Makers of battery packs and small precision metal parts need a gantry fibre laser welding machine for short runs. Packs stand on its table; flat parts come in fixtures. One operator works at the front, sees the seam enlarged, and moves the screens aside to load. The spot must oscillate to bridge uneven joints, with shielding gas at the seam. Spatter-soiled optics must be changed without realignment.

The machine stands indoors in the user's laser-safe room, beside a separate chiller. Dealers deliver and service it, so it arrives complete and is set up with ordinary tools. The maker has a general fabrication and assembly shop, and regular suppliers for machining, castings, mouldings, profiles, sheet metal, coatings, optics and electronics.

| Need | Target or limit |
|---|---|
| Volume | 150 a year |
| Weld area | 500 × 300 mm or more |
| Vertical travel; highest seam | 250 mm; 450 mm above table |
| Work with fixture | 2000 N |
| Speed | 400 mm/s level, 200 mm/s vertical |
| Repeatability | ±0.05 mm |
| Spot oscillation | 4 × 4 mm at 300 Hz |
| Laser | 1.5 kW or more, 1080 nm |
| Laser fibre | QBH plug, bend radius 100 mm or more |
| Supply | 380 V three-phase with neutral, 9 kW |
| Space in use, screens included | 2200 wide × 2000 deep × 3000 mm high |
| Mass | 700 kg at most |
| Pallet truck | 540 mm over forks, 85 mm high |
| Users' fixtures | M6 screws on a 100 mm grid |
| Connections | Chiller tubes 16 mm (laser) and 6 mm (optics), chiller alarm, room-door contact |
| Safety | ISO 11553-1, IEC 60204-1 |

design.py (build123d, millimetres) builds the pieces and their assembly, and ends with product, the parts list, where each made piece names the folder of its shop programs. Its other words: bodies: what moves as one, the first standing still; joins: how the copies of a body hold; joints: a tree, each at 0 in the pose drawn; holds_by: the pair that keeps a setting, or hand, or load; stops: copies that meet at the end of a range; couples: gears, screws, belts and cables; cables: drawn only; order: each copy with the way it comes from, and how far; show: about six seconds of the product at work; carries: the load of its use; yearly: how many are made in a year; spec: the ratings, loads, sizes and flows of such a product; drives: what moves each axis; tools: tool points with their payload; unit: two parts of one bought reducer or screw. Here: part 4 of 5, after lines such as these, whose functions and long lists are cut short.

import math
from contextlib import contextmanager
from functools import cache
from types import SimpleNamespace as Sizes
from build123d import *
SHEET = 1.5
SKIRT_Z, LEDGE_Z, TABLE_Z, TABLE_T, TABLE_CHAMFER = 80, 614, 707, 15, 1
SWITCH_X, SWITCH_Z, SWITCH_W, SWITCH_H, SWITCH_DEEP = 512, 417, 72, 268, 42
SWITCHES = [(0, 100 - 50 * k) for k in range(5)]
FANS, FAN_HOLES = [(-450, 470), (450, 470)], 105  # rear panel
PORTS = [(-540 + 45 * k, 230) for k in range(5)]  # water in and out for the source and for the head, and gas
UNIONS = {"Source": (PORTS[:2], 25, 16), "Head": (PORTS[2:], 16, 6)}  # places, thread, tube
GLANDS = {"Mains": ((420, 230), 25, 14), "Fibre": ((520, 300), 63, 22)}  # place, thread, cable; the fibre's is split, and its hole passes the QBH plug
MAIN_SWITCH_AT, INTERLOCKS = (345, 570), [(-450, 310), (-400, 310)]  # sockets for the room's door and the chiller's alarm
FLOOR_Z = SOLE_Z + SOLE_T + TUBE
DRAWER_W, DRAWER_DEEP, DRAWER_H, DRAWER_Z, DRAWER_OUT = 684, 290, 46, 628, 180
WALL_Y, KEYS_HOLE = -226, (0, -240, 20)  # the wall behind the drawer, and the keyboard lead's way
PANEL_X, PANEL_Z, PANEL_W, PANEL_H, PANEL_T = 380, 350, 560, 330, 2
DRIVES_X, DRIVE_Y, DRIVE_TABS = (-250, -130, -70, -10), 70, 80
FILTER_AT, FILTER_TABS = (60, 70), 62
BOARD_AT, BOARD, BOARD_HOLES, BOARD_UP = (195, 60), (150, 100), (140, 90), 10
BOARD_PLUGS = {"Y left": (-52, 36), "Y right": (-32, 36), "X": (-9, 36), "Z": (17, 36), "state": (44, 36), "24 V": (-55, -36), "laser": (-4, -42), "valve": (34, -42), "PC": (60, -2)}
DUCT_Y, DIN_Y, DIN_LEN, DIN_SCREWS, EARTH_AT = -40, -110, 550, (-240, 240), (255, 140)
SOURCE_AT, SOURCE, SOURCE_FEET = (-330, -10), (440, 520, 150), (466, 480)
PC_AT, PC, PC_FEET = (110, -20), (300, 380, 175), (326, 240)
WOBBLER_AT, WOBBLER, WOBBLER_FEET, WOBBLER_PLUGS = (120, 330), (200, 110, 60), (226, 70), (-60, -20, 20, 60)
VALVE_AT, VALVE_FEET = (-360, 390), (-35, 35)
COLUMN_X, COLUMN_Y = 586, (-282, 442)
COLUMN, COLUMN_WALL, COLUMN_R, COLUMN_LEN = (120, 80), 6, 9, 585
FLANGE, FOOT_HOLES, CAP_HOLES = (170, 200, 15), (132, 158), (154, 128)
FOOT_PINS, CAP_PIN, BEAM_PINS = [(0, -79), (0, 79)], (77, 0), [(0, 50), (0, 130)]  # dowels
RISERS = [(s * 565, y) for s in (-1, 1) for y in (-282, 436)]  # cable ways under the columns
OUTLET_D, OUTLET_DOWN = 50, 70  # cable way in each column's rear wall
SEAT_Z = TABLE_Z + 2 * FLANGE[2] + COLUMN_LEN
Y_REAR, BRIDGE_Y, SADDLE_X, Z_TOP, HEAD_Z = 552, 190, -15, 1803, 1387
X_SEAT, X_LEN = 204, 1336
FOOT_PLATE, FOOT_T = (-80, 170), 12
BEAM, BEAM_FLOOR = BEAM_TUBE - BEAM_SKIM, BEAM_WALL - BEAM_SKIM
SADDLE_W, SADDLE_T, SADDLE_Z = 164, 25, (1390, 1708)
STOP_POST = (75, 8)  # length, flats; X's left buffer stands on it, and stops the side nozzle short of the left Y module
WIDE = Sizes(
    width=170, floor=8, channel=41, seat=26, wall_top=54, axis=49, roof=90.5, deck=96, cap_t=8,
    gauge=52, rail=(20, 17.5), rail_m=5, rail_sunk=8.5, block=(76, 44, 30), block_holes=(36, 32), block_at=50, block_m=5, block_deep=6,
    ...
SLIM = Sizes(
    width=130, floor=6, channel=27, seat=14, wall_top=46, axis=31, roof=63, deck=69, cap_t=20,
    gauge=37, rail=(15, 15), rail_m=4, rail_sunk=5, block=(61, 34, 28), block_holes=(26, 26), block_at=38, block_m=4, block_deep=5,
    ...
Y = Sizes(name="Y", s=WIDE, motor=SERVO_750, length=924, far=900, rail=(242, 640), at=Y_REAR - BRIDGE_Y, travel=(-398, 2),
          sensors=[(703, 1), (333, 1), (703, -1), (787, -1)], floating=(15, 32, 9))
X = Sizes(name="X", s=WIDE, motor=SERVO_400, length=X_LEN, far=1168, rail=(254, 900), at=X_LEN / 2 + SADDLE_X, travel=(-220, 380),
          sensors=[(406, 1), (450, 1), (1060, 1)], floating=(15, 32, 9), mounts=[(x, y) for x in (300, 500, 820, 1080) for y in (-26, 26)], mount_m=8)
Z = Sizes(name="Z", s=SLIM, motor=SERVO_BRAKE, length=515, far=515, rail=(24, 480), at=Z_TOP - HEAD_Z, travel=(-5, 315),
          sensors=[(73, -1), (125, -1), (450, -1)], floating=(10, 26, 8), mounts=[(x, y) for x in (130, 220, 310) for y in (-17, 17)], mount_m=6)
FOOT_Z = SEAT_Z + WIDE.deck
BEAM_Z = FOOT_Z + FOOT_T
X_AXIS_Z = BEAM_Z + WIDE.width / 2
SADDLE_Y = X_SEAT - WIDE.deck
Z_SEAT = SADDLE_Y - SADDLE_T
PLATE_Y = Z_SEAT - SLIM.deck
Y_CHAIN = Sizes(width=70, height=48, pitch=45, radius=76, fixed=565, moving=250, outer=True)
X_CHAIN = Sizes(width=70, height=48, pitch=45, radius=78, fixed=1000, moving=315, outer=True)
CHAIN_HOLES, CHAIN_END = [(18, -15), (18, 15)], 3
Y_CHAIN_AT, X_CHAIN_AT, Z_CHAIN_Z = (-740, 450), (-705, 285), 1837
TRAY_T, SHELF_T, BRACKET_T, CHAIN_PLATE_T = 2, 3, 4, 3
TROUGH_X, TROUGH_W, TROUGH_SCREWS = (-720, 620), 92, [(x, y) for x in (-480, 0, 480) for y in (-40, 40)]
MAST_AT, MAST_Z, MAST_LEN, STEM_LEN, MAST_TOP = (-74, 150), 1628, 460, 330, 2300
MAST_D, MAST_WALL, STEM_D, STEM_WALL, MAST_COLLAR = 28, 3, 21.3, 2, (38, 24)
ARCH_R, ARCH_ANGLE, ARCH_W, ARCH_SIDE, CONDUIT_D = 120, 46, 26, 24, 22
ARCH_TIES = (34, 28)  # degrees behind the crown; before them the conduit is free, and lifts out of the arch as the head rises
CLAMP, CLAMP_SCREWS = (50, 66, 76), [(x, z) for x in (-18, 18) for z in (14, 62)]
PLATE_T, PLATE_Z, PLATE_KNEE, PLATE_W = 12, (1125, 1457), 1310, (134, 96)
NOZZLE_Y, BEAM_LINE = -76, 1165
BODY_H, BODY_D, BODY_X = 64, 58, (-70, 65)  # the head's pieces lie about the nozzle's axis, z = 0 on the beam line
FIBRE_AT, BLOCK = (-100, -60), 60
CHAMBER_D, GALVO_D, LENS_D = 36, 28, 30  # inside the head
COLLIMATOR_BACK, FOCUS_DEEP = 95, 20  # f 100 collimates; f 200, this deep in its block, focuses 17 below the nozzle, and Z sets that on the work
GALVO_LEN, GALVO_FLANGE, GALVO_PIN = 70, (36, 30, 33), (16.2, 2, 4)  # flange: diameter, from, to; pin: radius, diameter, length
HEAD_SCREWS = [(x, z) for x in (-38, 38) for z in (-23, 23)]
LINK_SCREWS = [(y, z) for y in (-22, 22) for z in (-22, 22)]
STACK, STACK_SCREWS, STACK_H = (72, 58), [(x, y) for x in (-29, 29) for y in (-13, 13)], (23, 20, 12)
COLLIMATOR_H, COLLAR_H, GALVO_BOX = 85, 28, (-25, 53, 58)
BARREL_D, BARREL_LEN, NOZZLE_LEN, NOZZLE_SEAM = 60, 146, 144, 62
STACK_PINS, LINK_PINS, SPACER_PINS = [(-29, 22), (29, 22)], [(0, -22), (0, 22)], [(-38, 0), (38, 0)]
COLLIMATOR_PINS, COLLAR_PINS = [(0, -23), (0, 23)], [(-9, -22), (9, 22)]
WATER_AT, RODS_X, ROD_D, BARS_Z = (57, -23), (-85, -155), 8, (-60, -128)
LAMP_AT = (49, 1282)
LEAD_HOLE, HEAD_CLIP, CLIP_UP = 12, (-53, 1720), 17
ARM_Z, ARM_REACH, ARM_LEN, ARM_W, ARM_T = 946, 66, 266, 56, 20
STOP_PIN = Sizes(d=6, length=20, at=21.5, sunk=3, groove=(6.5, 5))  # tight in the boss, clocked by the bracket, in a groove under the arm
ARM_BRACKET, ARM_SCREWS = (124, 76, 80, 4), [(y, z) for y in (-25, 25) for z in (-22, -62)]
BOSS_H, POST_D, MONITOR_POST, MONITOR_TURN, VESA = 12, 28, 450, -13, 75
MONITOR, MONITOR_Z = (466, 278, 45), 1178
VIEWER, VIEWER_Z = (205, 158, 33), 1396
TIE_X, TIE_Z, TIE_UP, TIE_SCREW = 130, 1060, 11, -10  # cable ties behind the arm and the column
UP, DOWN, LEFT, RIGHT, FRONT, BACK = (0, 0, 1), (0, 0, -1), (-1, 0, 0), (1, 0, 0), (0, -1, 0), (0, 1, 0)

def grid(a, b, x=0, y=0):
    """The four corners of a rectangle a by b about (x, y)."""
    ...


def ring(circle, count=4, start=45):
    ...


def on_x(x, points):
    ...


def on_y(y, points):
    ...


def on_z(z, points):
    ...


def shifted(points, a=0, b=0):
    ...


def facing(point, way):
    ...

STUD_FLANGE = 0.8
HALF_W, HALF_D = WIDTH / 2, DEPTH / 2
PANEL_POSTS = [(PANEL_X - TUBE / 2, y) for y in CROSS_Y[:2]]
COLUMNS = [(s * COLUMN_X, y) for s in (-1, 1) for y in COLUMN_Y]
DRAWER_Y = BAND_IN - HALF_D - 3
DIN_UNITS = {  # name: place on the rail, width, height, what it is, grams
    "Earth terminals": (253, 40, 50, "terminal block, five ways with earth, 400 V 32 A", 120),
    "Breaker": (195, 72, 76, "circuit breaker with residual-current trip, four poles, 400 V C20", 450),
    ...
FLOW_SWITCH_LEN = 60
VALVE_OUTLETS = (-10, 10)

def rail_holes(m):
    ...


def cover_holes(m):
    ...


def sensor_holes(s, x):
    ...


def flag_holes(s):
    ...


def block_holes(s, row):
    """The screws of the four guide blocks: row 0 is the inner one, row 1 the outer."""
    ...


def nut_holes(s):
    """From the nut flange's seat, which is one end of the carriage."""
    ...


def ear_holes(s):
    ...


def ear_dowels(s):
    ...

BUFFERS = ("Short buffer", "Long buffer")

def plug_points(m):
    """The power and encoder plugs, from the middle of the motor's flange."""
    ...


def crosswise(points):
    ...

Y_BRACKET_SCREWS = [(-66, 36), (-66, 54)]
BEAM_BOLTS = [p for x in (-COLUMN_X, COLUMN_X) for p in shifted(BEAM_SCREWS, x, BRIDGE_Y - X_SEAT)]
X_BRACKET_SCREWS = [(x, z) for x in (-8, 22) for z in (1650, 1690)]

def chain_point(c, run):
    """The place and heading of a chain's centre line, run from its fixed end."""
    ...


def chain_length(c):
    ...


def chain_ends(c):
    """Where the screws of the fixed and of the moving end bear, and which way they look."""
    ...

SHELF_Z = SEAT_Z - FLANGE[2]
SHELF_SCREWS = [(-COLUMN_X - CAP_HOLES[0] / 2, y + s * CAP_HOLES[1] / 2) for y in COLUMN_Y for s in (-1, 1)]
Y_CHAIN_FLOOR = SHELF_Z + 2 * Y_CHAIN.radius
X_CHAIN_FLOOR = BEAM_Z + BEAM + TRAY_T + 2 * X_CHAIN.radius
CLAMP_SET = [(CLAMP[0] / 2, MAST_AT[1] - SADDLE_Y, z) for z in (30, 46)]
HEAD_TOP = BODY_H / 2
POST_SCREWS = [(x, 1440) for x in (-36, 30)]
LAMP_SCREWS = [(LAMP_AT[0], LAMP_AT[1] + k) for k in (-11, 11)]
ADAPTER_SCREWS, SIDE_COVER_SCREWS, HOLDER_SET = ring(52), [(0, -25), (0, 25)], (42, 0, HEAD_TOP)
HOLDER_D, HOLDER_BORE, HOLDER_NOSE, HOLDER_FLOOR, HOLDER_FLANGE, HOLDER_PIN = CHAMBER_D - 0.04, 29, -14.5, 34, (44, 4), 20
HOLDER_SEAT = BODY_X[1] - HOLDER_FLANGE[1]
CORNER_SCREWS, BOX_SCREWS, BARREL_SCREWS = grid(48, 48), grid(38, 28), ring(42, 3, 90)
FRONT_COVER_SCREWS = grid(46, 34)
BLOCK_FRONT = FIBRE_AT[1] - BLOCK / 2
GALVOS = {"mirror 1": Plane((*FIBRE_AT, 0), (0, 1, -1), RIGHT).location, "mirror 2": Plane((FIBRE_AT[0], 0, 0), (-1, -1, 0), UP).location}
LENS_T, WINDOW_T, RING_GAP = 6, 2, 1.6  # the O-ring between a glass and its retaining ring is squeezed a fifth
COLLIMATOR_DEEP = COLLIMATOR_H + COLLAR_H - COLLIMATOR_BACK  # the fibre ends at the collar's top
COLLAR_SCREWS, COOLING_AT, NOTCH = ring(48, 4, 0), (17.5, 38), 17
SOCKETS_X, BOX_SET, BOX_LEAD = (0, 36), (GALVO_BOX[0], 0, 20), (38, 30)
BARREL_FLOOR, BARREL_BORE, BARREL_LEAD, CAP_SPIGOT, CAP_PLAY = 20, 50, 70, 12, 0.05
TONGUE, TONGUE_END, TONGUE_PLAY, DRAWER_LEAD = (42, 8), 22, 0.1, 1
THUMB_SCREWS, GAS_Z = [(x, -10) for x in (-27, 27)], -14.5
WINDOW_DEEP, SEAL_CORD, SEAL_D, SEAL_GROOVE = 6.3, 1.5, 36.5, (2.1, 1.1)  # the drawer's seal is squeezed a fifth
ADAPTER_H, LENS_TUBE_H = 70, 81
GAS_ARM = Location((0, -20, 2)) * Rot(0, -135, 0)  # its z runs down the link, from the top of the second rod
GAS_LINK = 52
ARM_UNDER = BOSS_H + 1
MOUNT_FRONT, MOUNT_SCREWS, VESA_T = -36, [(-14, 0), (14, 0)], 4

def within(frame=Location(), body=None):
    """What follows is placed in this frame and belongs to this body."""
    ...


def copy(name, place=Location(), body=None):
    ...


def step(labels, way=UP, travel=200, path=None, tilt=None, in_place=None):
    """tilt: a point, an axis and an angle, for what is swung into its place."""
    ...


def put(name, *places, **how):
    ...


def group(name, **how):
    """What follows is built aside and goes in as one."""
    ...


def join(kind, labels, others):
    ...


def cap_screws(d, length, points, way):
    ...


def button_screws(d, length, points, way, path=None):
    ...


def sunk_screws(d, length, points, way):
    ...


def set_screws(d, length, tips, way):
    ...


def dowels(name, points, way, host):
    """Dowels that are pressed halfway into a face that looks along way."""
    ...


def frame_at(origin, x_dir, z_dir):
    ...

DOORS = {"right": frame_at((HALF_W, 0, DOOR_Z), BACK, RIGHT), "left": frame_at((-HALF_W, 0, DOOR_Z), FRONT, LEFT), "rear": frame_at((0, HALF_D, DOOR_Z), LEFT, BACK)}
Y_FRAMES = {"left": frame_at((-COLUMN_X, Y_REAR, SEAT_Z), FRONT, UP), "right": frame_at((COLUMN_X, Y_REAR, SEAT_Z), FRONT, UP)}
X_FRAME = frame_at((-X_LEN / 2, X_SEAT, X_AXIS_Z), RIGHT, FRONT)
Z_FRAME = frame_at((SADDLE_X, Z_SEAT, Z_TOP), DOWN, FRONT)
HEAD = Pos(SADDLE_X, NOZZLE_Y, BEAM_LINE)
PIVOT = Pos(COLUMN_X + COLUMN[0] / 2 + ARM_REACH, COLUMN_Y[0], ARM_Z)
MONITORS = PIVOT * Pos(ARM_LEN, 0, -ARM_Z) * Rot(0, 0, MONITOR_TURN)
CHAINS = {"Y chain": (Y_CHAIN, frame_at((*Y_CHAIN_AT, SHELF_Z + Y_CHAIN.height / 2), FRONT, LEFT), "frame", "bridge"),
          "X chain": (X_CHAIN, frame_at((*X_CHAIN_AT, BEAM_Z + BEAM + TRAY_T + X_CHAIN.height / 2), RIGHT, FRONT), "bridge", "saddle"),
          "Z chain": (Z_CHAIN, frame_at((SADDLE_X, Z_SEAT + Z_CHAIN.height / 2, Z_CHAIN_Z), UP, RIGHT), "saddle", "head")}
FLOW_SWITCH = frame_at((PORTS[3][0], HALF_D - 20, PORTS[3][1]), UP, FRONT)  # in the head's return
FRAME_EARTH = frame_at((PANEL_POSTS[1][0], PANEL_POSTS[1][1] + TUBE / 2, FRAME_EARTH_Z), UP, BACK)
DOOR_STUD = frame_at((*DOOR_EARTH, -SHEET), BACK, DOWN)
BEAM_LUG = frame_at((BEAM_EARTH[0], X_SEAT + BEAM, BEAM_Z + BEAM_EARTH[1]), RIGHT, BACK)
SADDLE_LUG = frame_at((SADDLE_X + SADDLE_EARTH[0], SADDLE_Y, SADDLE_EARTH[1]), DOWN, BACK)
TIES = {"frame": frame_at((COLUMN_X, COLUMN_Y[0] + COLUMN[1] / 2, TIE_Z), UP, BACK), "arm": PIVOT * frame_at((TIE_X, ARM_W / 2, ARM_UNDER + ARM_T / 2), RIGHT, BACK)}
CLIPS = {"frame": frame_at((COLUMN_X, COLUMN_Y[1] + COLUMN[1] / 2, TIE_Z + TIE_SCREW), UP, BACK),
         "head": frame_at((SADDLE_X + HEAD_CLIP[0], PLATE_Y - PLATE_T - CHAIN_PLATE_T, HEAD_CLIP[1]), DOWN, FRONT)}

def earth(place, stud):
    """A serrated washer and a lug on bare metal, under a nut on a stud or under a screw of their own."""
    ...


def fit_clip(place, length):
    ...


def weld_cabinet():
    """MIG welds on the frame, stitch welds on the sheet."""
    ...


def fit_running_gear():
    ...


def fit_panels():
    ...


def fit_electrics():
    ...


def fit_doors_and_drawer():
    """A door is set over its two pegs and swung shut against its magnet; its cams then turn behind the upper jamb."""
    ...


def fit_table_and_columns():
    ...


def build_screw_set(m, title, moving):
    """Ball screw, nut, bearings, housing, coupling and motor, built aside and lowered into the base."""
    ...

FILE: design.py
def build_module(m, title, moving, side):
    s, n, size = m.s, m.name, "Wide" if m.s is WIDE else "Slim"
    put(f"{n} base")
    for y in (-s.gauge, s.gauge):
        put(f"{n} rail", Pos(0, y, s.seat))
        cap_screws(s.rail_m, 20, [(x, y, s.seat + s.rail[1] - s.rail_sunk) for x in rail_holes(m)], UP)
    with within(body=moving):
        for k in (1, -1):
            put(f"{n} guide block", *[Pos(m.at + k * s.block_at, y, s.seat) for y in (-s.gauge, s.gauge)], way=LEFT, travel=m.at + s.carriage)
    build_screw_set(m, title, moving)
    turn = Rot(0, 0, 90 - 90 * side)
    with within(Pos(m.at), moving):
        slide = put(f"{size} carriage")
        for row in (0, 1):
            cap_screws(s.block_m, s.seats[row] - s.seat - s.block[2] + s.block_deep - 1, on_z(s.seats[row], block_holes(s, row)), UP)
        cap_screws(s.block_m, 16 if s is WIDE else 12, on_z(s.nut_seat, shifted(nut_holes(s), s.nut_end * s.carriage / 2)), UP)
        join("press", put("Dowel", *[Pos(x, y, s.deck - 7) for x, y in ear_dowels(s)], travel=20), slide)
        put("Flag", Pos(0, side * s.ear[1], s.wall_top) * turn)
        button_screws(3, 6, on_y(side * (s.ear[1] + SHEET), flag_holes(s)), (0, side, 0))
    spots = [x for x, at_side in m.sensors if at_side == side]
    put("Sensor", *[Pos(x, side * s.width / 2, s.wall_top) * turn for x in spots], way=DOWN, travel=60)
    cap_screws(3, 10, [p for x in spots for p in on_y(side * (s.width / 2 + 4), sensor_holes(s, x))], (0, side, 0))
    if s is WIDE:
        put("Motor end cap", Rot(0, 0, 180), way=LEFT)
        put("End cap", Pos(m.length), way=RIGHT)
        cap_screws(4, 16, on_x(3 - s.cap_t, s.end_holes), LEFT)
        cap_screws(4, 16, on_x(m.length + s.cap_t - 3, s.end_holes), RIGHT)


def fit_x_stop():
    """It lies over one of the module's mounting screws, and goes in after them."""
    with group("X stop", path=[(15, 0, 0), (0, 0, 80)]), within(facing((WIDE.face, *WIDE.buffer), RIGHT)):
        put("Stop post")
        put("Large washer", Pos(0, 0, STOP_POST[0]), travel=20)
        put(BUFFERS[0], Pos(0, 0, STOP_POST[0] + 1.2), travel=20)


def close_module(m):
    put(f"{m.name} cover")
    button_screws(m.s.cover_m, 8, on_z(m.s.roof + 2.5, cover_holes(m)), UP)


def fit_gantry():
    for hand, side in (("left", 1), ("right", -1)):
        with within(Y_FRAMES[hand]), group(f"Y {hand} module"):
            build_module(Y, f"Y {hand}", "bridge", side)
            close_module(Y)
    put("Chain shelf", Pos(0, 0, SHELF_Z), way=LEFT)
    seats = [p for at in COLUMNS for p in grid(*CAP_HOLES, *at)]
    cap_screws(8, 25, on_z(SHELF_Z, [p for p in seats if p not in SHELF_SCREWS]), DOWN)
    cap_screws(8, 30, on_z(SHELF_Z - SHELF_T, SHELF_SCREWS), DOWN)
    with within(body="bridge"):
        for x in (-COLUMN_X, COLUMN_X):
            with within(Pos(x, BRIDGE_Y, FOOT_Z)):
                foot = put("Bridge foot")
                if x < 0:
                    dowels("Large dowel", on_z(FOOT_T, BEAM_PINS), UP, foot)
                cap_screws(6, 16, on_z(FOOT_T - 6.5, crosswise(ear_holes(WIDE))), UP)
        with within(Pos(0, X_SEAT, BEAM_Z)):
            put("Beam")
            cap_screws(8, 20, on_z(BEAM_FLOOR, BEAM_BOLTS), UP)
        earth(BEAM_LUG, stud=False)
        with within(X_FRAME):
            with group("X module", way=BACK):
                build_module(X, "X", "saddle", 1)
            sunk_screws(X.mount_m, 16, on_z(WIDE.floor, X.mounts), UP)
            fit_x_stop()
            close_module(X)
        put("Y chain bracket")
        button_screws(6, 12, on_z(BEAM_Z + BRACKET_T, shifted(Y_BRACKET_SCREWS, -COLUMN_X, BRIDGE_Y)), UP)
        with within(Pos(0, X_CHAIN_AT[1], BEAM_Z + BEAM)):
            put("Chain trough")
            button_screws(4, 8, on_z(TRAY_T, TROUGH_SCREWS), UP)
    with within(body="saddle"):
        with within(Pos(SADDLE_X, SADDLE_Y)):
            put("Saddle", way=FRONT)
            cap_screws(6, 30, on_y(6.5 - SADDLE_T, shifted(ear_holes(WIDE), 0, X_AXIS_Z)), FRONT)
        with within(Z_FRAME):
            with group("Z module"):
                build_module(Z, "Z", "head", -1)
            sunk_screws(Z.mount_m, 16, on_z(SLIM.floor, Z.mounts), UP)
            close_module(Z)
        put("X chain bracket", way=BACK)
        button_screws(5, 12, on_y(SADDLE_Y + BRACKET_T, shifted(X_BRACKET_SCREWS, SADDLE_X)), BACK)
        earth(SADDLE_LUG, stud=False)


def fit_glass(name, seat, thick):
    """A glass on its shoulder, an O-ring on the glass, and the retaining ring."""
    with within(seat):
        for piece, z in ((name, 0), ("Lens ring", thick + RING_GAP / 2), ("Retaining ring", thick + RING_GAP)):
            put(piece, Pos(0, 0, z), travel=40)

def build_head():
    """The beam is centred in the nozzle by the wobble controller's offsets, which take up the 0.1 degree that pilots and pins leave."""
    upper, lower = HEAD_TOP, -HEAD_TOP
    window, tube = lower - STACK_H[0], lower - sum(STACK_H)
    housing = put("Mirror housing")
    dowels("Fine dowel", [(HOLDER_SEAT, HOLDER_PIN, 0)], RIGHT, housing)
    dowels("Small dowel", on_x(BODY_X[0], LINK_PINS), LEFT, housing)
    with group("dichroic mirror", way=RIGHT):
        holder = put("Mirror holder", frame_at((0, 0, 0), UP, RIGHT))
        join("glue", put("Dichroic mirror", frame_at((0, 0, 0), (1, 0, -1), (1, 0, 1)), way=LEFT), holder)
    put("Side cover", Pos(BODY_X[1]), way=RIGHT)
    button_screws(3, 6, on_x(BODY_X[1] + 2, SIDE_COVER_SCREWS), RIGHT)
    set_screws(4, 12, [(*HOLDER_SET[:2], HOLDER_D / 2)], UP)
    with group("focus stack", way=DOWN):
        for name, z in (("Nozzle plate", window - STACK_H[1]), ("Window block", window), ("Focus block", lower)):
            dowels("Small dowel", on_z(z, STACK_PINS), UP, put(name, Pos(0, 0, z)))
        fit_glass("Focus lens", Pos(0, 0, lower - FOCUS_DEEP), LENS_T)
    cap_screws(4, 60, on_z(tube + 4, STACK_SCREWS), DOWN)
    put("Nozzle tube", Pos(0, 0, tube), way=DOWN)
    put("Nozzle", Pos(0, 0, tube - NOZZLE_SEAM), way=DOWN)
    with within(Pos(0, 0, window)):
        with group("window drawer", way=FRONT):
            put("Window drawer")
            fit_glass("Window", Pos(0, 0, -TONGUE_PLAY - WINDOW_DEEP), WINDOW_T)
            put("Drawer seal", Pos(0, 0, -(TONGUE_PLAY + SEAL_GROOVE[1]) / 2), travel=20)
        put("Thumb screw", *[facing(p, FRONT) for p in on_y(-STACK[1] / 2 - 5, THUMB_SCREWS)], way=FRONT, travel=20)
        put("Elbow", frame_at((STACK[0] / 2, 0, GAS_Z), BACK, RIGHT), way=RIGHT, travel=20)
    put("Elbow", frame_at((*WATER_AT, upper), BACK, UP), travel=20)
    put("Elbow", frame_at((*WATER_AT, lower), RIGHT, DOWN), way=DOWN, travel=20)
    with within(Pos(FIBRE_AT[0])):
        dowels("Small dowel", on_z(upper, shifted(COLLIMATOR_PINS, 0, FIBRE_AT[1])), UP, put("Galvo block", way=LEFT))
        cap_screws(4, 60, on_x(8 - BLOCK / 2, LINK_SCREWS), LEFT)
        put("Front cover", Pos(0, BLOCK_FRONT), way=FRONT)
        button_screws(3, 6, on_y(BLOCK_FRONT - 2, FRONT_COVER_SCREWS), FRONT)
    for name, frame in GALVOS.items():
        with within(frame):
            step([copy("Galvo"), copy("Galvo mirror", body=name)], travel=60)
    with within(frame_at((BODY_X[0], FIBRE_AT[1], 0), BACK, RIGHT)):
        with group("barrel"):
            shell = put("Barrel")
            join("press", put("Small grommet", facing((0, BARREL_D / 2, BARREL_LEAD), BACK), way=BACK, travel=10), shell)
        cap_screws(4, 25, on_z(BARREL_FLOOR, BARREL_SCREWS), UP)
        set_screws(4, 12, [(0, 0.03 - GALVO_D / 2, BARREL_FLOOR / 2)], FRONT)
        put("Barrel cap", Pos(0, 0, BARREL_LEN))
        set_screws(4, 5, [(0, CAP_PLAY - BARREL_BORE / 2, BARREL_LEN - CAP_SPIGOT / 2)], FRONT)
    with within(Pos(FIBRE_AT[0], 0, upper)):
        with group("second galvo"):  # the sockets go in first, and the galvos' leads are plugged to their tails before the box is lowered
            shell = put("Galvo box")
            join("press", put("Small grommet", facing((BOX_LEAD[0], -BODY_D / 2, BOX_LEAD[1]), FRONT), way=FRONT, travel=10), shell)
            put("Head plug", *[Pos(x, 0, GALVO_BOX[2]) for x in SOCKETS_X], travel=20)
        cap_screws(4, 60, on_z(GALVO_BOX[2] - 5, BOX_SCREWS), UP)
        set_screws(4, 10, [(0.03 - GALVO_D / 2, 0, BOX_SET[2])], LEFT)
    with within(Pos(*FIBRE_AT, upper)):
        with group("collimator"):
            dowels("Small dowel", on_z(COLLIMATOR_H, COLLAR_PINS), UP, put("Collimator"))
            fit_glass("Collimating lens", facing((0, 0, COLLIMATOR_DEEP), DOWN), LENS_T)
        cap_screws(4, 75, on_z(COLLIMATOR_H - NOTCH, CORNER_SCREWS), UP)
        put("Fibre collar", Pos(0, 0, COLLIMATOR_H))
        cap_screws(3, 30, on_z(COLLIMATOR_H + COLLAR_H - 4, COLLAR_SCREWS), UP)
        step([copy(part, Pos(0, 0, COLLIMATOR_H + COLLAR_H)) for part in ("Fibre socket", "Fibre plug")])
        for s in (-1, 1):
            put("Elbow", frame_at((s * BLOCK / 2, *COOLING_AT), UP, (s, 0, 0)), way=(s, 0, 0), travel=20)
    with within(Pos(0, 0, upper)):
        put("Camera adapter")
        cap_screws(3, 12, on_z(8, ADAPTER_SCREWS), UP)
        put("Lens tube", Pos(0, 0, ADAPTER_H))
        set_screws(4, 6, [(14.95, 0, ADAPTER_H - 6)], RIGHT)
        step([copy("Camera", Pos(0, 0, ADAPTER_H + LENS_TUBE_H)), *[copy("Camera plug", Pos(x, 0, ADAPTER_H + LENS_TUBE_H + 56)) for x in (-14, 14)]])
    with within(Pos(RODS_X[0], 0, lower)), group("fixed rod", way=DOWN):
        put("Rod")
        put("Thin nut M8", Pos(0, 0, -4), travel=20)
    for z in BARS_Z:
        put("Rod bar", Pos(0, 0, z), way=DOWN)
        set_screws(4, 8, [(RODS_X[0] + ROD_D / 2, 0, z)], RIGHT)
    put("Rod", Pos(RODS_X[1], 0, lower), way=DOWN)
    set_screws(4, 8, [(RODS_X[1] - ROD_D / 2, 0, z) for z in BARS_Z], LEFT)
    with within(Pos(RODS_X[1], 0, lower)):
        put("Thin nut M8", Pos(0, 0, -4), travel=20)
        put("Gas arm", travel=20)
        with within(GAS_BLOCK), group("side nozzle", way=LEFT, travel=30):
            put("Gas block")
            put("Gas tube")
            set_screws(4, 6, [(-5, 0, 6)], LEFT)
            put("Elbow", frame_at((0, 0, -12), FRONT, DOWN), way=DOWN, travel=20)


GAS_BLOCK = GAS_ARM * Pos(0, 0, GAS_LINK + 20) * Rot(0, 90, 0) * Rot(180, 0, 0)


def fit_head():
    with within(body="head"):
        with within(Pos(SADDLE_X, PLATE_Y)):
            dowels("Small dowel", on_y(-PLATE_T, shifted(SPACER_PINS, 0, BEAM_LINE)), FRONT, put("Head plate", way=FRONT))
            cap_screws(5, 16, on_y(5.5 - PLATE_T, [(y, HEAD_Z - x) for x, y in ear_holes(SLIM)]), FRONT)
            put("Chain plate", Pos(0, -PLATE_T), way=FRONT)
            button_screws(5, 12, on_y(-PLATE_T - CHAIN_PLATE_T, POST_SCREWS), FRONT)
        fit_clip(CLIPS["head"], 6)
        with within(HEAD):
            dowels("Small dowel", on_y(BODY_D / 2, SPACER_PINS), FRONT, put("Head spacer", Pos(0, BODY_D / 2), way=FRONT))
            with group("head", way=FRONT):
                build_head()
            cap_screws(6, 65, on_y(PLATE_Y - NOZZLE_Y - 6.5, HEAD_SCREWS), BACK)
        with within(Pos(SADDLE_X, PLATE_Y - PLATE_T)):
            put("Lamp", Pos(LAMP_AT[0], 0, LAMP_AT[1]), way=FRONT)
            cap_screws(3, 10, on_y(-3, LAMP_SCREWS), FRONT)


CHAIN_SEATS = {"Y chain": (SHELF_T, BRACKET_T), "X chain": (TRAY_T, BRACKET_T), "Z chain": (None, CHAIN_PLATE_T)}  # the sheet under each end


def fit_chains_and_mast():
    for name, (c, frame, fixed, moving) in CHAINS.items():
        with within(frame, moving):  # a chain goes with the carriage that draws it
            put(name, path=[(0, 20, 0), (0, 0, 300 if c is Y_CHAIN else -300)] if c.outer else [(400, 0, 0)])
            for body, (points, way), t in zip((fixed, moving), chain_ends(c), CHAIN_SEATS[name]):
                with within(body=body):
                    if t:  # the Z chain's nuts go in from the side, between its plate and the cover
                        put("Locking nut M5", *[facing(p, FRONT) for p in shifted(points, 0, -CHAIN_END - t)], way=FRONT if c.outer else UP, travel=15 if c.outer else 100)
                    button_screws(5, 16 if t else 12, points, way)
    with within(body="saddle"):
        with within(Pos(MAST_AT[0], SADDLE_Y, MAST_Z)):
            put("Mast clamp", way=BACK, travel=40)
            cap_screws(5, 70, on_y(CLAMP[1] - 5, CLAMP_SCREWS), BACK)
        with within(Pos(*MAST_AT)):
            with within(Pos(0, 0, MAST_Z + 20)), group("mast"):
                mast = put("Mast")
                join("weld", put("Mast collar", Pos(0, 0, MAST_LEN)), mast)
            set_screws(6, 10, [(MAST_D / 2, 0, MAST_Z + z) for *_, z in CLAMP_SET], RIGHT)
            with group("fibre saddle", travel=300):
                stem = put("Mast stem", Pos(0, 0, MAST_TOP))
                centre = MAST_TOP - math.sqrt(ARCH_R ** 2 - (STEM_D / 2) ** 2)
                arch = put("Fibre arch", Pos(0, 0, centre))
                cheeks = put("Arch cheek", Pos(ARCH_W / 2, 0, centre), Pos(-ARCH_W / 2 - 2, 0, centre))
                join("weld", stem + cheeks, arch)
            join("tie", put("Arch tie", *[Pos(0, 0, centre) * Rot(-a, 0, 0) for a in ARCH_TIES], in_place="tied"), cheeks[:1])
            put("Wing screw", facing((0, -STEM_D / 2 - 12, MAST_Z + 20 + MAST_LEN + MAST_COLLAR[1] / 2), FRONT), way=FRONT, travel=20)
    fit_clip(CLIPS["frame"], 8)


def fit_monitors():
    t = ARM_BRACKET[3]
    with within(PIVOT * Pos(-ARM_REACH)):
        with group("arm bracket", way=RIGHT):
            bracket = put("Arm bracket")
            join("weld", put("Arm gusset", Pos(0, -13), Pos(0, 13), way=DOWN), bracket)
        cap_screws(6, 10, on_x(t, ARM_SCREWS), RIGHT)
    with within(PIVOT):
        with group("pivot boss"):
            boss = put("Pivot boss")
            join("press", put("Stop pin", Pos(STOP_PIN.at, 0, -STOP_PIN.sunk), travel=STOP_PIN.length), boss)
        put("Nylon washer", Pos(0, 0, BOSS_H - 2))
        with within(body="arm"), group("swing arm", travel=40):
            put("Swing arm", Pos(0, 0, ARM_UNDER))
            put("Monitor post", Pos(ARM_LEN, 0, ARM_UNDER + ARM_T - 3))
            cap_screws(8, 25, [(ARM_LEN, 0, ARM_UNDER + 8)], DOWN)
        put("Wave washer", Pos(0, 0, ARM_UNDER + ARM_T), travel=40)
        put("Pivot pin", travel=60)
        cap_screws(8, 25, [(0, 0, -t)], DOWN)
    for body, place in TIES.items():
        with within(place, body):
            put("Cable tie", travel=20)
            button_screws(4, 8, [(TIE_SCREW, 0, 3)], UP)
    for name, z in (("Monitor", MONITOR_Z), ("Viewer", VIEWER_Z)):
        with within(MONITORS * Pos(0, 0, z), "arm"):
            put("Monitor clamp", travel=300)
            set_screws(8, 10, [(0, POST_D / 2, 0)], BACK)
            put("VESA plate", Pos(0, MOUNT_FRONT), way=FRONT)
            sunk_screws(4, 12, on_y(MOUNT_FRONT - VESA_T, MOUNT_SCREWS), FRONT)
            step([copy(part, Pos(0, MOUNT_FRONT - VESA_T)) for part in (name, f"{name} screen")], FRONT)
            cap_screws(4, 10, on_y(MOUNT_FRONT, grid(VESA, VESA)), BACK)


weld_cabinet()
fit_running_gear()
fit_panels()
fit_electrics()
fit_doors_and_drawer()
fit_table_and_columns()
fit_gantry()
fit_head()
fit_chains_and_mast()
fit_monitors()


# ================================================================ cables and tubes
def run(body, *corners, r=30):
    """Points and directions along straight runs with rounded corners."""
    at = [Vector(c) for c in corners]
    ways = [(b - a).normalized() for a, b in zip(at, at[1:])]
    stops = [(at[0], ways[0])]
    for p, a, b in zip(at[1:], ways, ways[1:]):
        lead = r * math.tan(math.radians(a.get_angle(b)) / 2)
        stops += [(p - a * lead, a), (p + b * lead, b)]
    stops.append((at[-1], ways[-1]))
    return [via(body, p, way) for k, (p, way) in enumerate(stops) if not k or (p - stops[k - 1][0]).length > 0.5]


def via(body, at, way):
    return [body, [round(v, 1) for v in Vector(at)], [round(v, 3) for v in Vector(way).normalized()]]


def through(name, across, out):
    """One lane of a drag chain."""
    c, frame, fixed, moving = CHAINS[name]
    stations = [(fixed, 0), (moving, c.fixed), (moving, c.fixed + math.pi * c.radius / 2), (moving, c.fixed + math.pi * c.radius), (moving, chain_length(c))]
    return [via(body, (place := frame * chain_point(c, s) * Pos(0, -out, across)).position, Plane(place).x_dir) for body, s in stations]


def on_panel(x, y, high):
    return (PANEL_X + PANEL_T + high, x, PANEL_Z + y)


def riser(start, side, lane, y=RISERS[1][1]):
    """From inside the cabinet up a column and out of its rear wall. start: the corners before the run under the table."""
    a, b = [*ring(15, 5, 18), *ring(34, 12, 0), (0, 0)][lane]
    x, top, under = side * abs(RISERS[0][0]), SHELF_Z - OUTLET_DOWN - b, 580 + a
    centre = min(COLUMN_Y, key=lambda c: abs(c - y))
    last = start[-1]
    legs = [(last[0], last[1], under), (last[0], y + b, under), (x + a, y + b, under)]
    if abs(last[0] - x - a) < 62:
        legs = [(last[0], last[1], under), (x + a, y + b, under)]
    elif abs(last[1] - y - b) < 62:
        legs = [(last[0], last[1], under), (x + a, y + b, under)]
    return run("frame", *start, *legs, (x + a, y + b, 800), (side * COLUMN_X + a, centre - 12 + b, 1000), (side * COLUMN_X + a, centre - 12 + b, top), (side * COLUMN_X + a, centre + 62, top), r=26)


def from_panel(x, y, high, lane):
    at = on_panel(x, y, high)
    return [at, (575 + 4 * lane, *at[1:])]


def from_drive(k, plug, lane):
    return from_panel(DRIVES_X[k] + 9, DRIVE_Y - 53 + 36 * plug, 152, lane)


def board_plug(name):
    return (*shifted([BOARD_PLUGS[name]], *BOARD_AT)[0], BOARD_UP + 12)


def from_board(name, lane):
    return from_panel(*board_plug(name), lane)


def from_terminals(name, x, lane, row=1):
    at, _, high, *_ = DIN_UNITS[name]
    return from_panel(at + x, DIN_Y + 35 * row, high - 18, lane)


def from_computer(x):
    at = (PC_AT[0] + x, PC_AT[1] + PC[1] / 2 + 12, FLOOR_Z + SHEET + 120)
    return [at, (at[0], at[1] + 70, at[2])]


def from_wobbler(k):
    return [(WOBBLER_AT[0] + WOBBLER_PLUGS[k], WOBBLER_AT[1], FLOOR_Z + SHEET + WOBBLER[2] + 12)]


def from_port(k):
    x, z = PORTS[k]
    return [(x, HALF_D - 20, z), (x, HALF_D - 110 - 10 * k, z)]


def lane_place(lane):
    return 10 * (lane % 5 - 2), 10 * (lane // 5 - 1)


def to_bridge(start, lane, riser_lane=None):
    across, out = lane_place(lane)
    x, z = Y_CHAIN_AT[0] - across, SHELF_Z + Y_CHAIN.height / 2 - out
    return [*riser(start, -1, riser_lane or lane), via("frame", (x + 70, 625 + out, z - 50), (-1, 0, 0.7)), via("frame", (x, Y_REAR + 10, z), FRONT), *through("Y chain", across, out)]


def out_of_y_chain(lane):
    across, out = lane_place(lane)
    return via("bridge", (Y_CHAIN_AT[0] - across, X_SEAT + 3, Y_CHAIN_FLOOR + Y_CHAIN.height / 2 + out + 7), BACK)


def over_the_bridge(lane):
    across, out = lane_place(lane)
    return [via("bridge", (-765 - out, X_CHAIN_AT[1] - across, 1552), UP), *through("X chain", across, out)]


def to_saddle(start, lane):
    return [*to_bridge(start, lane), out_of_y_chain(lane), *over_the_bridge(lane)]


def into_lug(body, place, high):
    return via(body, (place * Pos(-24, 0, high + 3)).position, Plane(place).x_dir)


def to_head(start, lane):
    across, out = lane_place(lane)
    z = X_CHAIN_FLOOR + X_CHAIN.height / 2 + out
    return [*to_saddle(start, lane), via("saddle", (-66 + 0.8 * across, 232, z), FRONT), via("saddle", (SADDLE_X + across, 160, z + 8), FRONT), *through("Z chain", across, 0.9 * out + 4.5)]


def into_motor(body, frame, m, plug):
    """Straight into a plug: the inner motors' from behind, the Z motor's from below."""
    x, y, z = plug_points(m)[plug]
    way = 1 if m.s is WIDE else -1
    at = (m.s.motor_face + x - 12 * way, y, m.s.axis + z)
    first = -WIDE.cap_t - 4 if m.s is WIDE else at[0] + 30
    return run(body, (frame * Pos(first, *at[1:])).position, (frame * Pos(*at)).position)


def sensor_lead(body, frame, m, side):
    """From the module's motor end along its side to the plugs of its sensors."""
    y, z = side * (m.s.width / 2 + 7.5), m.s.wall_top - 39
    duct, plug = ((y, z - 14), (y, z)) if m.s is WIDE else ((y + 18 * side, z + 4), (y + 3.5 * side, z + 4))
    spots = sorted(x for x, at_side in m.sensors if at_side == side)
    world = lambda *corners: run(body, *[(frame * Pos(*c)).position for c in corners], r=12)
    first = world((spots[0] - 60, *duct), (spots[0], *duct), (spots[0], *plug))
    return first, [world((a, *plug), (a, *duct), (b, *duct), (b, *plug)) for a, b in zip(spots, spots[1:])]


def cable(d, points, finish="black rubber"):
    CABLES.append({"d": d, "finish": finish, "through": points})


CABLES = []
POWER_D, MOTOR_D, SIGNAL_D, SENSOR_D, HOSE_D = 12, 8, 6, 4, 6
FIBRE, CONTROL_WIRE, DATA_LEAD = "#d8b422 plastic", "#c03028 plastic", "#8a8d92 plastic"
BLUE_HOSE, ORANGE_HOSE, CLEAR_HOSE, EARTH_WIRE = "#2440c8 plastic", "#f0501e plastic", "#d6dad4 plastic", "#58a030 plastic"


def wire_axes():
    for k, (hand, side) in enumerate((("left", -1), ("right", 1))):
        frame = Y_FRAMES[hand]
        for plug, d in enumerate((MOTOR_D, SIGNAL_D)):
            cable(d, [*riser(from_drive(k, plug, 14 + plug), side, 14 + plug), via("frame", (side * COLUMN_X + 35, 615 + 12 * plug, 1305), UP), *into_motor("frame", frame, Y, plug)])
        first, others = sensor_lead("frame", frame, Y, -side)
        cable(SENSOR_D, [*riser(from_board(f"Y {hand}", 16), side, 16), via("frame", (side * (COLUMN_X - 92.5), 500, 1295), (0, -1, 0.4)), *first])
        for points in others:
            cable(SENSOR_D, points)
    for plug, d in enumerate((MOTOR_D, SIGNAL_D)):
        lane = 13 - plug
        cable(d, [*to_bridge(from_drive(2, plug, lane), lane), via("bridge", (Y_CHAIN_AT[0] - lane_place(lane)[0], 164, 1524), UP), *into_motor("bridge", X_FRAME, X, plug)])
        lane = 10 + plug
        cable(d, [*to_saddle(from_drive(3, plug, lane), lane), via("saddle", (-112 - 10 * plug, 190, 1772), FRONT), via("saddle", (-104, 58 - 19 * plug, 1850), (0.2, 0, 1)),
                  *into_motor("saddle", Z_FRAME, Z, plug)])
    for m, body, frame, side, lead in (
            (X, "bridge", X_FRAME, 1, [*to_bridge(from_board("X", 9), 9), via("bridge", (-756, 170, 1540), UP), via("bridge", (-680, 197, 1610), RIGHT)]),
            (Z, "saddle", Z_FRAME, -1, [*to_saddle(from_board("Z", 8), 8), via("saddle", (-130, 210, 1780), (0, -1, 0.3)), via("saddle", (-100, 115, 1822), FRONT)])):
        first, others = sensor_lead(body, frame, m, side)
        cable(SENSOR_D, lead + first)
        for points in others:
            cable(SENSOR_D, points)
    side = COLUMN_X + WIDE.width / 2
    cable(SIGNAL_D, [via("frame", (side, -240, SEAT_Z + 46), (1, 0, -0.3)), via("frame", (side + 20, -240, SEAT_Z - 8), DOWN),
                     via("frame", (COLUMN_X + COLUMN[0] / 2, -254, SHELF_Z - 40), (-1, -0.2, -0.4))])  # earth bond of the right module, without its lugs
    side = SADDLE_X + SADDLE_W / 2
    cable(MOTOR_D, [via("saddle", (SADDLE_X + SLIM.width / 2, Z_SEAT - 12, 1626), (1, 0.3, -0.4)), via("saddle", (side + 8, SADDLE_Y - 8, 1614), BACK),
                    via("saddle", (side - 4, SADDLE_Y + 20, 1622), (-0.6, 0, 1)), via("saddle", (SADDLE_LUG * Pos(6, 0, 4.5)).position, UP)])  # that of the Z module, likewise


def wire_head():
    def at(x, y, z, way):
        return via("head", (HEAD * Pos(x, y, z)).position, way)

    fx, fy = FIBRE_AT
    plug_top, camera_top, elbow_top = HEAD_TOP + GALVO_BOX[2] + 58, HEAD_TOP + ADAPTER_H + LENS_TUBE_H + 56, HEAD_TOP + COOLING_AT[1] + 18
    gas_z = -HEAD_TOP - STACK_H[0] + GAS_Z
    outlets = [[(VALVE_AT[0] + x, VALVE_AT[1] - y, FLOOR_Z + SHEET + 72) for y in (37, 75)] for x in VALVE_OUTLETS]
    side_inlet = HEAD * Pos(RODS_X[1], 0, -HEAD_TOP) * GAS_BLOCK * Pos(0, -18, -22)
    cable(SIGNAL_D, [*to_head(from_wobbler(0), 5), at(-60, 40, 290, (-0.6, -0.3, -1)), at(fx, 0, plug_top + 25, DOWN), at(fx, 0, plug_top, DOWN)])
    cable(SIGNAL_D, [*to_head(from_wobbler(1), 6), at(-42, 42, 280, (-0.4, -0.3, -1)), at(fx + SOCKETS_X[1], 0, plug_top + 25, DOWN), at(fx + SOCKETS_X[1], 0, plug_top, DOWN)])
    cable(SIGNAL_D, [*to_head(from_terminals("Signal terminals", 0, 7), 7), at(-8, 20, 340, (-0.2, -0.6, -1)), at(-14, 0, camera_top + 24, DOWN)])
    cable(SENSOR_D, [at(-8, 20, 340, (0.4, -0.4, -1)), at(18, 4, 305, (0.2, -0.3, -1)), at(14, 0, camera_top + 24, DOWN)])  # the camera's supply leaves its video lead
    cable(SENSOR_D, [*to_head(from_terminals("Fuse terminals", 11, 4), 4), at(34, 62, 220, DOWN), at(LAMP_AT[0], 68, LAMP_AT[1] - BEAM_LINE + 7, DOWN)])
    tails = HEAD_TOP + GALVO_BOX[2] - 6  # each socket's tail has a plug for both galvos
    cable(SENSOR_D, [at(fx + GALVO_LEN, fy, 0, RIGHT), at(BODY_X[0] + BARREL_LEAD, fy, 24, UP), at(BODY_X[0] + BARREL_LEAD, fy, 36, UP), at(-30, fy - 8, 62, LEFT),
                     at(fx + BOX_LEAD[0], -BODY_D / 2 - 4, HEAD_TOP + BOX_LEAD[1], BACK), at(fx + BOX_LEAD[0], -14, HEAD_TOP + BOX_LEAD[1], BACK),
                     at(fx + BOX_LEAD[0], 0, HEAD_TOP + BOX_LEAD[1] + 14, UP), at(fx + BOX_LEAD[0], 0, tails, UP)])
    cable(SENSOR_D, [at(fx, 0, GALVO_LEN, UP), at(fx, 0, tails, UP)])
    cable(SENSOR_D, [at(fx + GALVO_D / 2, 0, GALVO_LEN - 8, RIGHT), at(fx + SOCKETS_X[1], 0, tails, UP)])
    socket = HEAD_TOP + COLLIMATOR_H + COLLAR_H + 50  # the water goes through fibre socket, collimator and mirror housing
    cable(HOSE_D, [*to_head(from_port(2), 0), at(-62, 48, 350, (-0.4, 0, -1)), at(-74, 30, 250, (-0.2, -0.4, -1)), at(fx, fy + 33, socket, FRONT)], BLUE_HOSE)
    cable(HOSE_D, [at(fx - 33, fy, socket, (-1, 0, 0.9)), at(fx - 70, fy + 10, socket + 32, LEFT), at(fx - 102, fy + 16, socket - 12, DOWN), at(fx - 40, fy + COOLING_AT[0], elbow_top, (0.3, 0, -1))], CLEAR_HOSE)
    cable(HOSE_D, [at(fx + 40, fy + COOLING_AT[0], elbow_top, UP), at(-20, -48, 118, RIGHT), at(48, -10, 95, (0.6, 1, -0.5)), at(57, 24, 62, DOWN),
                   at(WATER_AT[0], WATER_AT[1] + 18, HEAD_TOP + 10, FRONT)], CLEAR_HOSE)
    cable(HOSE_D, [*to_head([tuple((FLOW_SWITCH * Pos(0, 0, FLOW_SWITCH_LEN + k)).position) for k in (0, 40)], 1), at(-60, 50, 270, DOWN), at(-25, 52, 95, (1, 0, -0.6)), at(90, 20, 35, (0.4, -0.5, -1)), at(104, WATER_AT[1], -16, DOWN),
                   at(WATER_AT[0] + 18, WATER_AT[1], -HEAD_TOP - 10, LEFT)], ORANGE_HOSE)
    cable(HOSE_D, [*to_head(outlets[1], 3), at(30, 52, 150, DOWN), at(76, 46, 10, DOWN), at(62, 46, -50, (-0.5, -0.3, -1)), at(STACK[0] / 2 + 10, 18, gas_z, FRONT)], CLEAR_HOSE)
    cable(HOSE_D, [*to_head(outlets[0], 2), at(-70, 60, 180, (-0.5, 0, -1)), at(-150, 70, 20, (-0.4, 0, -1)),
                   via("head", side_inlet.position + Vector(0, 30, 0), FRONT), via("head", side_inlet.position, FRONT)], CLEAR_HOSE)


def lay_fibre():
    """The armoured fibre, in a slit corrugated conduit from the rear gland to a clip on the right rear column, over the mast, and to a clip on the head."""
    gx, gz = GLANDS["Fibre"][0]
    sx, sy, sz = SOURCE_AT[0] + 170, SOURCE_AT[1] + SOURCE[1] / 2 + 40, FLOOR_Z + SHEET + 110
    cable(7, run("frame", (sx, sy, sz), (sx, sy + 127, sz), (gx, sy + 127, gz), (gx, HALF_D - 12, gz), r=125), FIBRE)
    r, centre = ARCH_R + 2.5 + CONDUIT_D / 2, MAST_TOP - ARCH_R
    arch = [via("saddle", (MAST_AT[0], MAST_AT[1] + r * math.sin(t), centre + r * math.cos(t)), (0, -math.cos(t), math.sin(t))) for t in map(math.radians, (ARCH_TIES[0], 0, 12 - ARCH_ANGLE))]
    held = {body: [via(body, (place * Pos(k, 0, CLIP_UP)).position, Plane(place).x_dir) for k in (-20, 20)] for body, place in CLIPS.items()}
    below = [via("frame", (gx, HALF_D - 12, gz), BACK), via("frame", (gx, HALF_D + 34, gz), BACK), via("frame", (gx + 15, HALF_D + 184, gz + 150), UP), via("frame", (565, 622, 745), (0.1, -0.7, 1))]
    # a free bight behind the column gives the 300 that the far corner of X and Y draws
    bight = [via("frame", (586, 650, 1220), BACK), via("frame", (570, 830, 1170), (-0.3, 1, -0.2)), via("frame", (430, 950, 1170), (-1, 0, 0.15)), via("frame", (280, 800, 1260), (-0.3, -1, 0.5))]
    rising = [via("frame", (215, 600, 1420), (-0.45, -0.6, 0.8)), via("saddle", (70, 482, 1660), (-0.3, -0.22, 1)), via("saddle", (-5, 412, 2060), (-0.15, -0.3, 1))]
    before = [via("saddle", (MAST_AT[0], -140, 2020), DOWN), via("head", (-72, -74, 1865), (0, 0.68, -1))]
    cable(CONDUIT_D, [*below, *held["frame"], *bight, *rising, *arch, *before, *held["head"]])
    start, plug = Vector(held["head"][1][1]), (HEAD * Pos(*FIBRE_AT, HEAD_TOP + COLLIMATOR_H + COLLAR_H + 152)).position
    slope = 2 * (plug - start).normalized() * (plug - start).normalized().dot(Vector(DOWN)) - Vector(DOWN)
    cable(7, [held["head"][1], via("head", (start + plug) / 2, slope), via("head", plug, DOWN)], CLEAR_HOSE)  # two bends of R140 into the plug along its axis

def wire_cabinet():
    def link(d, a, b, reach, finish="black rubber"):
        """A lead between two units on the backplate."""
        x = PANEL_X + reach
        cable(d, run("frame", a, (x, *a[1:]), (x, *b[1:]), b, r=3 * d), finish)

    def terminal(name, x, row):
        at, _, high, *_ = DIN_UNITS[name]
        return on_panel(at + x, DIN_Y + 35 * row, high - 18)

    def drive_plug(k, y):
        return on_panel(DRIVES_X[k] + 9, DRIVE_Y + y, 152)

    gx, gz = GLANDS["Mains"][0]
    mains, (mx, mz), my = terminal("Earth terminals", 0, -1), MAIN_SWITCH_AT, HALF_D - 35
    cable(14, run("frame", (gx, HALF_D + 60, gz), (gx, 460, gz), (mx + 14, 460, 380), (mx + 14, my, 470), (mx + 14, my, mz - 25), r=44))
    cable(14, run("frame", (mx - 14, my, mz - 25), (mx - 14, my, 440), (mx - 14, 360, 440), (540, 360, mains[2]), (540, *mains[1:]), mains, r=44))
    link(POWER_D, terminal("Earth terminals", 11, 1), terminal("Breaker", -16, 1), 120)
    link(POWER_D, terminal("Breaker", 0, -1), on_panel(FILTER_AT[0], FILTER_AT[1] + 44, 84), 150)
    link(POWER_D, on_panel(FILTER_AT[0] + 12, FILTER_AT[1] - 44, 84), terminal("Contactor", 5, 1), 135)
    link(POWER_D, on_panel(FILTER_AT[0], FILTER_AT[1] - 44, 84), terminal("Laser contactor", 5, 1), 135)
    link(POWER_D, terminal("Contactor", -5, -1), terminal("Drive breaker", 16, -1), 170)
    link(8, on_panel(FILTER_AT[0] - 12, FILTER_AT[1] - 44, 84), terminal("Control breaker", 0, 1), 175)
    for k, x in enumerate(DRIVES_X):
        link(6, terminal("Drive breaker", 11 * k - 16.5, 1), drive_plug(k, 19), 186)
        link(4, terminal("Safety relay", 11 * k - 16.5, 1), drive_plug(k, 50), 180, CONTROL_WIRE)  # safe torque off, two channels
        a, b = from_computer(-40)
        cable(SIGNAL_D, run("frame", a, b, (b[0], b[1], 545 + 7 * k), (500, b[1], 545 + 7 * k), (500, x + 9, 545 + 7 * k), (500, x + 9, PANEL_Z + DRIVE_Y + 73), r=20), DATA_LEAD)
    for name in ("Supply 24 V", "Supply 12 V", "Computer relay"):
        link(5, terminal("Control breaker", 11, -1), terminal(name, 0, -1), 150)
    for a, b in ((("Supply 12 V", 5.5, 1), ("Signal terminals", 0, 1)), (("Supply 24 V", -11, 1), ("Fuse terminals", -11, 1)), (("Fuse terminals", 0, 1), ("Safety relay", -5.5, 1)),
                 (("Fuse terminals", 0, -1), ("Signal terminals", -11, -1)), (("Safety relay", -16.5, -1), ("Signal terminals", 11, -1)),
                 (("Safety relay", 5.5, -1), ("Brake relay", 0, -1)), (("Signal terminals", 11, 1), ("Computer relay", 0, 1)),
                 *[(("Signal terminals", 0, -1), (name, -16.5, -1)) for name in ("Contactor", "Laser contactor")],  # coils, by way of their selectors
                 *[(("Safety relay", -5.5, 1), (name, 16.5, 1)) for name in ("Contactor", "Laser contactor")]):  # mirror contacts, in the reset loop
        link(4, terminal(*a), terminal(*b), 135, CONTROL_WIRE)
    link(4, terminal("Fuse terminals", 11, 1), on_panel(*board_plug("24 V")), 140, CONTROL_WIRE)
    link(4, terminal("Signal terminals", -11, 1), on_panel(*board_plug("state")), 165, CONTROL_WIRE)
    link(4, terminal("Earth terminals", -11, 1), on_panel(EARTH_AT[0] - 20, EARTH_AT[1], 12), 70, EARTH_WIRE)
    link(4, drive_plug(3, 62), terminal("Brake relay", 0, 1), 172, CONTROL_WIRE)  # the Z drive's brake output works the relay's coil
    link(4, terminal("Brake relay", 0, -1), drive_plug(3, -62), 172)  # the brake's pair joins the Z motor cable
    for k, (_, y) in enumerate(SWITCHES):
        a, z = terminal("Safety relay" if k in (0, 4) else "Signal terminals", 0, -1), SWITCH_Z + y
        cable(5, run("frame", (SWITCH_X, SWITCH_DEEP - HALF_D + 49, z), (SWITCH_X, -400 + 8 * k, z), (590, -330 + 8 * k, a[2]), (590, *a[1:]), a, r=16))

    def round_the_panel(d, start, goal, y, finish="black rubber"):
        """From a unit on the backplate, round its rear edge, to something that faces the rear or the front."""
        x = start[1][0]
        cable(d, run("frame", *start, (x, y, start[1][2]), (goal[0], y, goal[2]), goal, r=3 * d), finish)

    sx, sy, sz = SOURCE_AT[0], SOURCE_AT[1] + SOURCE[1] / 2 + 22, FLOOR_Z + SHEET + 72
    round_the_panel(POWER_D, from_terminals("Laser contactor", 5.5, -3, -1), (sx + 110, sy, sz), 500)
    round_the_panel(SIGNAL_D, from_terminals("Safety relay", 16.5, 3), (sx + 60, sy, sz), 330)
    round_the_panel(SIGNAL_D, from_board("laser", 2), (sx + 10, sy, sz), 400, DATA_LEAD)
    round_the_panel(SIGNAL_D, from_board("PC", 0), from_computer(20)[0], 310, DATA_LEAD)
    round_the_panel(SIGNAL_D, from_terminals("Computer relay", 0, 2), from_computer(-100)[0], 345)
    start, (mains,), (data,) = from_terminals("Control breaker", 11, 5), from_wobbler(3), from_wobbler(2)
    cable(SIGNAL_D, run("frame", *start, (start[1][0], mains[1], start[1][2]), (*mains[:2], start[1][2]), mains, r=18))
    cable(SIGNAL_D, run("frame", from_computer(80)[0], (from_computer(80)[0][0], 250, 277.5), (*data[:2], 277.5), data, r=18), DATA_LEAD)
    for (x, z), name in zip(INTERLOCKS, ("Safety relay", "Signal terminals")):
        round_the_panel(SENSOR_D, from_terminals(name, 5.5, 6), (x, HALF_D - 12, z), 460)
    start, flow = from_terminals("Signal terminals", 0, 5), tuple((FLOW_SWITCH * Pos(18, 0, 30)).position)
    cable(SENSOR_D, run("frame", *start, (start[1][0], 440, start[1][2]), (flow[0], flow[1], 340), flow, r=14))
    keys, (kx, ky, _), back = (0, DRAWER_Y + 162.5, DRAWER_Z + 10), KEYS_HOLE, DRAWER_Y + SHEET + DRAWER_DEEP  # the drawer draws its lead up from a loop under the ledge
    cable(SENSOR_D, [via("drawer", keys, BACK), via("drawer", (0, back - 2, DRAWER_Z + DRAWER_H + 8), BACK), via("drawer", (0, back + 11, DRAWER_Z + DRAWER_H - 6), DOWN),
                     via("frame", (kx, ky, LEDGE_Z), DOWN), via("frame", (kx, ky + 20, 400), (0, 0.3, -1)), via("frame", (10, -130, 350), BACK), via("frame", (30, 0, 480), BACK),
                     via("frame", (PC_AT[0] - 40, 215, 400), (0, 1, -0.6)), via("frame", from_computer(-40)[0], FRONT)])
    for x, z in FANS:
        round_the_panel(SENSOR_D, from_terminals("Fuse terminals", -11, 1), (x + 45, HALF_D - SHEET - 38, z + 55), 480)
    start = from_board("valve", 1)
    cable(SENSOR_D, run("frame", *start, (start[1][0], 382, start[1][2]), (VALVE_AT[0], 382, start[1][2]), (VALVE_AT[0], 382, FLOOR_Z + SHEET + 128), r=20))
    for k, finish in enumerate((BLUE_HOSE, ORANGE_HOSE)):
        cable(UNIONS["Source"][2], [via("frame", from_port(k)[0], FRONT), via("frame", (sx - 170 + 45 * k, sy, sz), FRONT)], finish)
    cable(HOSE_D, [via("frame", from_port(4)[0], FRONT), via("frame", (VALVE_AT[0], VALVE_AT[1] + 37, sz), FRONT)], CLEAR_HOSE)


def wire_earth():
    """Frame and doors each have a lead of their own, and one goes through the chains to the beam and on to the saddle."""
    high = STUD_FLANGE + 0.7
    start = from_terminals("Earth terminals", -11, 4, -1)
    x, z = start[1][0], start[1][2]
    doors = {hand: frame * DOOR_STUD for hand, frame in DOORS.items()}
    for place, corners in ((FRAME_EARTH, [(x, 310, z), (PANEL_POSTS[1][0], 310, z)]), (doors["right"], [(x + 50, 250, z + 60)]),
                           (doors["rear"], [(x, 440, z), (-150, 440, 360)]), (doors["left"], [(x, 300, z), (300, 300, 360), (-620, 300, 360), (-620, -150, 360)])):
        lug = [(place * Pos(back, 0, high + 3)).position for back in (-60, -24)]
        cable(4, run("frame", *start, *corners, *lug, r=14), EARTH_WIRE)
    lane, beam = 14, into_lug("bridge", BEAM_LUG, 0.7)
    cable(4, [*to_bridge(from_terminals("Earth terminals", -11, 17), lane, 17), out_of_y_chain(lane), via("bridge", (-700, X_SEAT + BEAM + 6, 1512), RIGHT), beam], EARTH_WIRE)
    cable(4, [via("bridge", beam[1], LEFT), via("bridge", (-720, X_SEAT + BEAM - 20, 1522), (-1, -1, 0)), *over_the_bridge(lane), via("saddle", (-56, 250, 1742), DOWN),
              via("saddle", (10, 180, 1716), (1, -1, 0)), into_lug("saddle", SADDLE_LUG, 0.7)], EARTH_WIRE)


def wire_monitors():
    """Video and supply for each screen, tied behind the column and behind the arm with a loop between."""
    px, py = COLUMN_X + COLUMN[0] / 2 + ARM_REACH, COLUMN_Y[0]
    back = MOUNT_FRONT - VESA_T
    leads = ((from_computer(-100), MONITOR_Z - 95), (from_terminals("Computer relay", 0, 10, -1), MONITOR_Z - 95),
             (from_terminals("Signal terminals", 0, 12), VIEWER_Z - 50), (from_terminals("Supply 12 V", -5.5, 13), VIEWER_Z - 50))
    for k, ((start, z), (a, b)) in enumerate(zip(leads, grid(5.2, 5.2))):
        plug = MONITORS * Pos(-80 + 12 * k, back, z)
        rise = [via("arm", (MONITORS * Pos(-70 + 6 * k, 10, 1180)).position, UP)] * (z > MONITOR_Z)
        tied = {body: (place * Pos(0, b, TIE_UP + a)).position for body, place in TIES.items()}
        cable(5, [*riser(start, 1, k, COLUMN_Y[0]), via("frame", (COLUMN_X + b, py + 84 + a, 1190), DOWN), via("frame", tied["frame"], DOWN),
                  via("frame", (px - 40, py + 80 + a, ARM_Z + 10 - b), (1, 0, -0.2)), via("arm", tied["arm"], RIGHT), via("arm", (px + ARM_LEN, py + 41 + a, ARM_Z + 26 - b), RIGHT),
                  via("arm", (px + ARM_LEN + 44 + a, py, ARM_Z + 33 - b), FRONT), via("arm", (px + ARM_LEN - 10, py - 38 - a, ARM_Z + 55 - b), (-1, 0, 0.4)),
                  via("arm", (MONITORS * Pos(-76 + 7 * k, back + 30, 1052)).position, UP), *rise, via("arm", plug.position, -Plane(plug).y_dir)])


wire_axes()
wire_head()
lay_fibre()
wire_cabinet()
wire_earth()
wire_monitors()
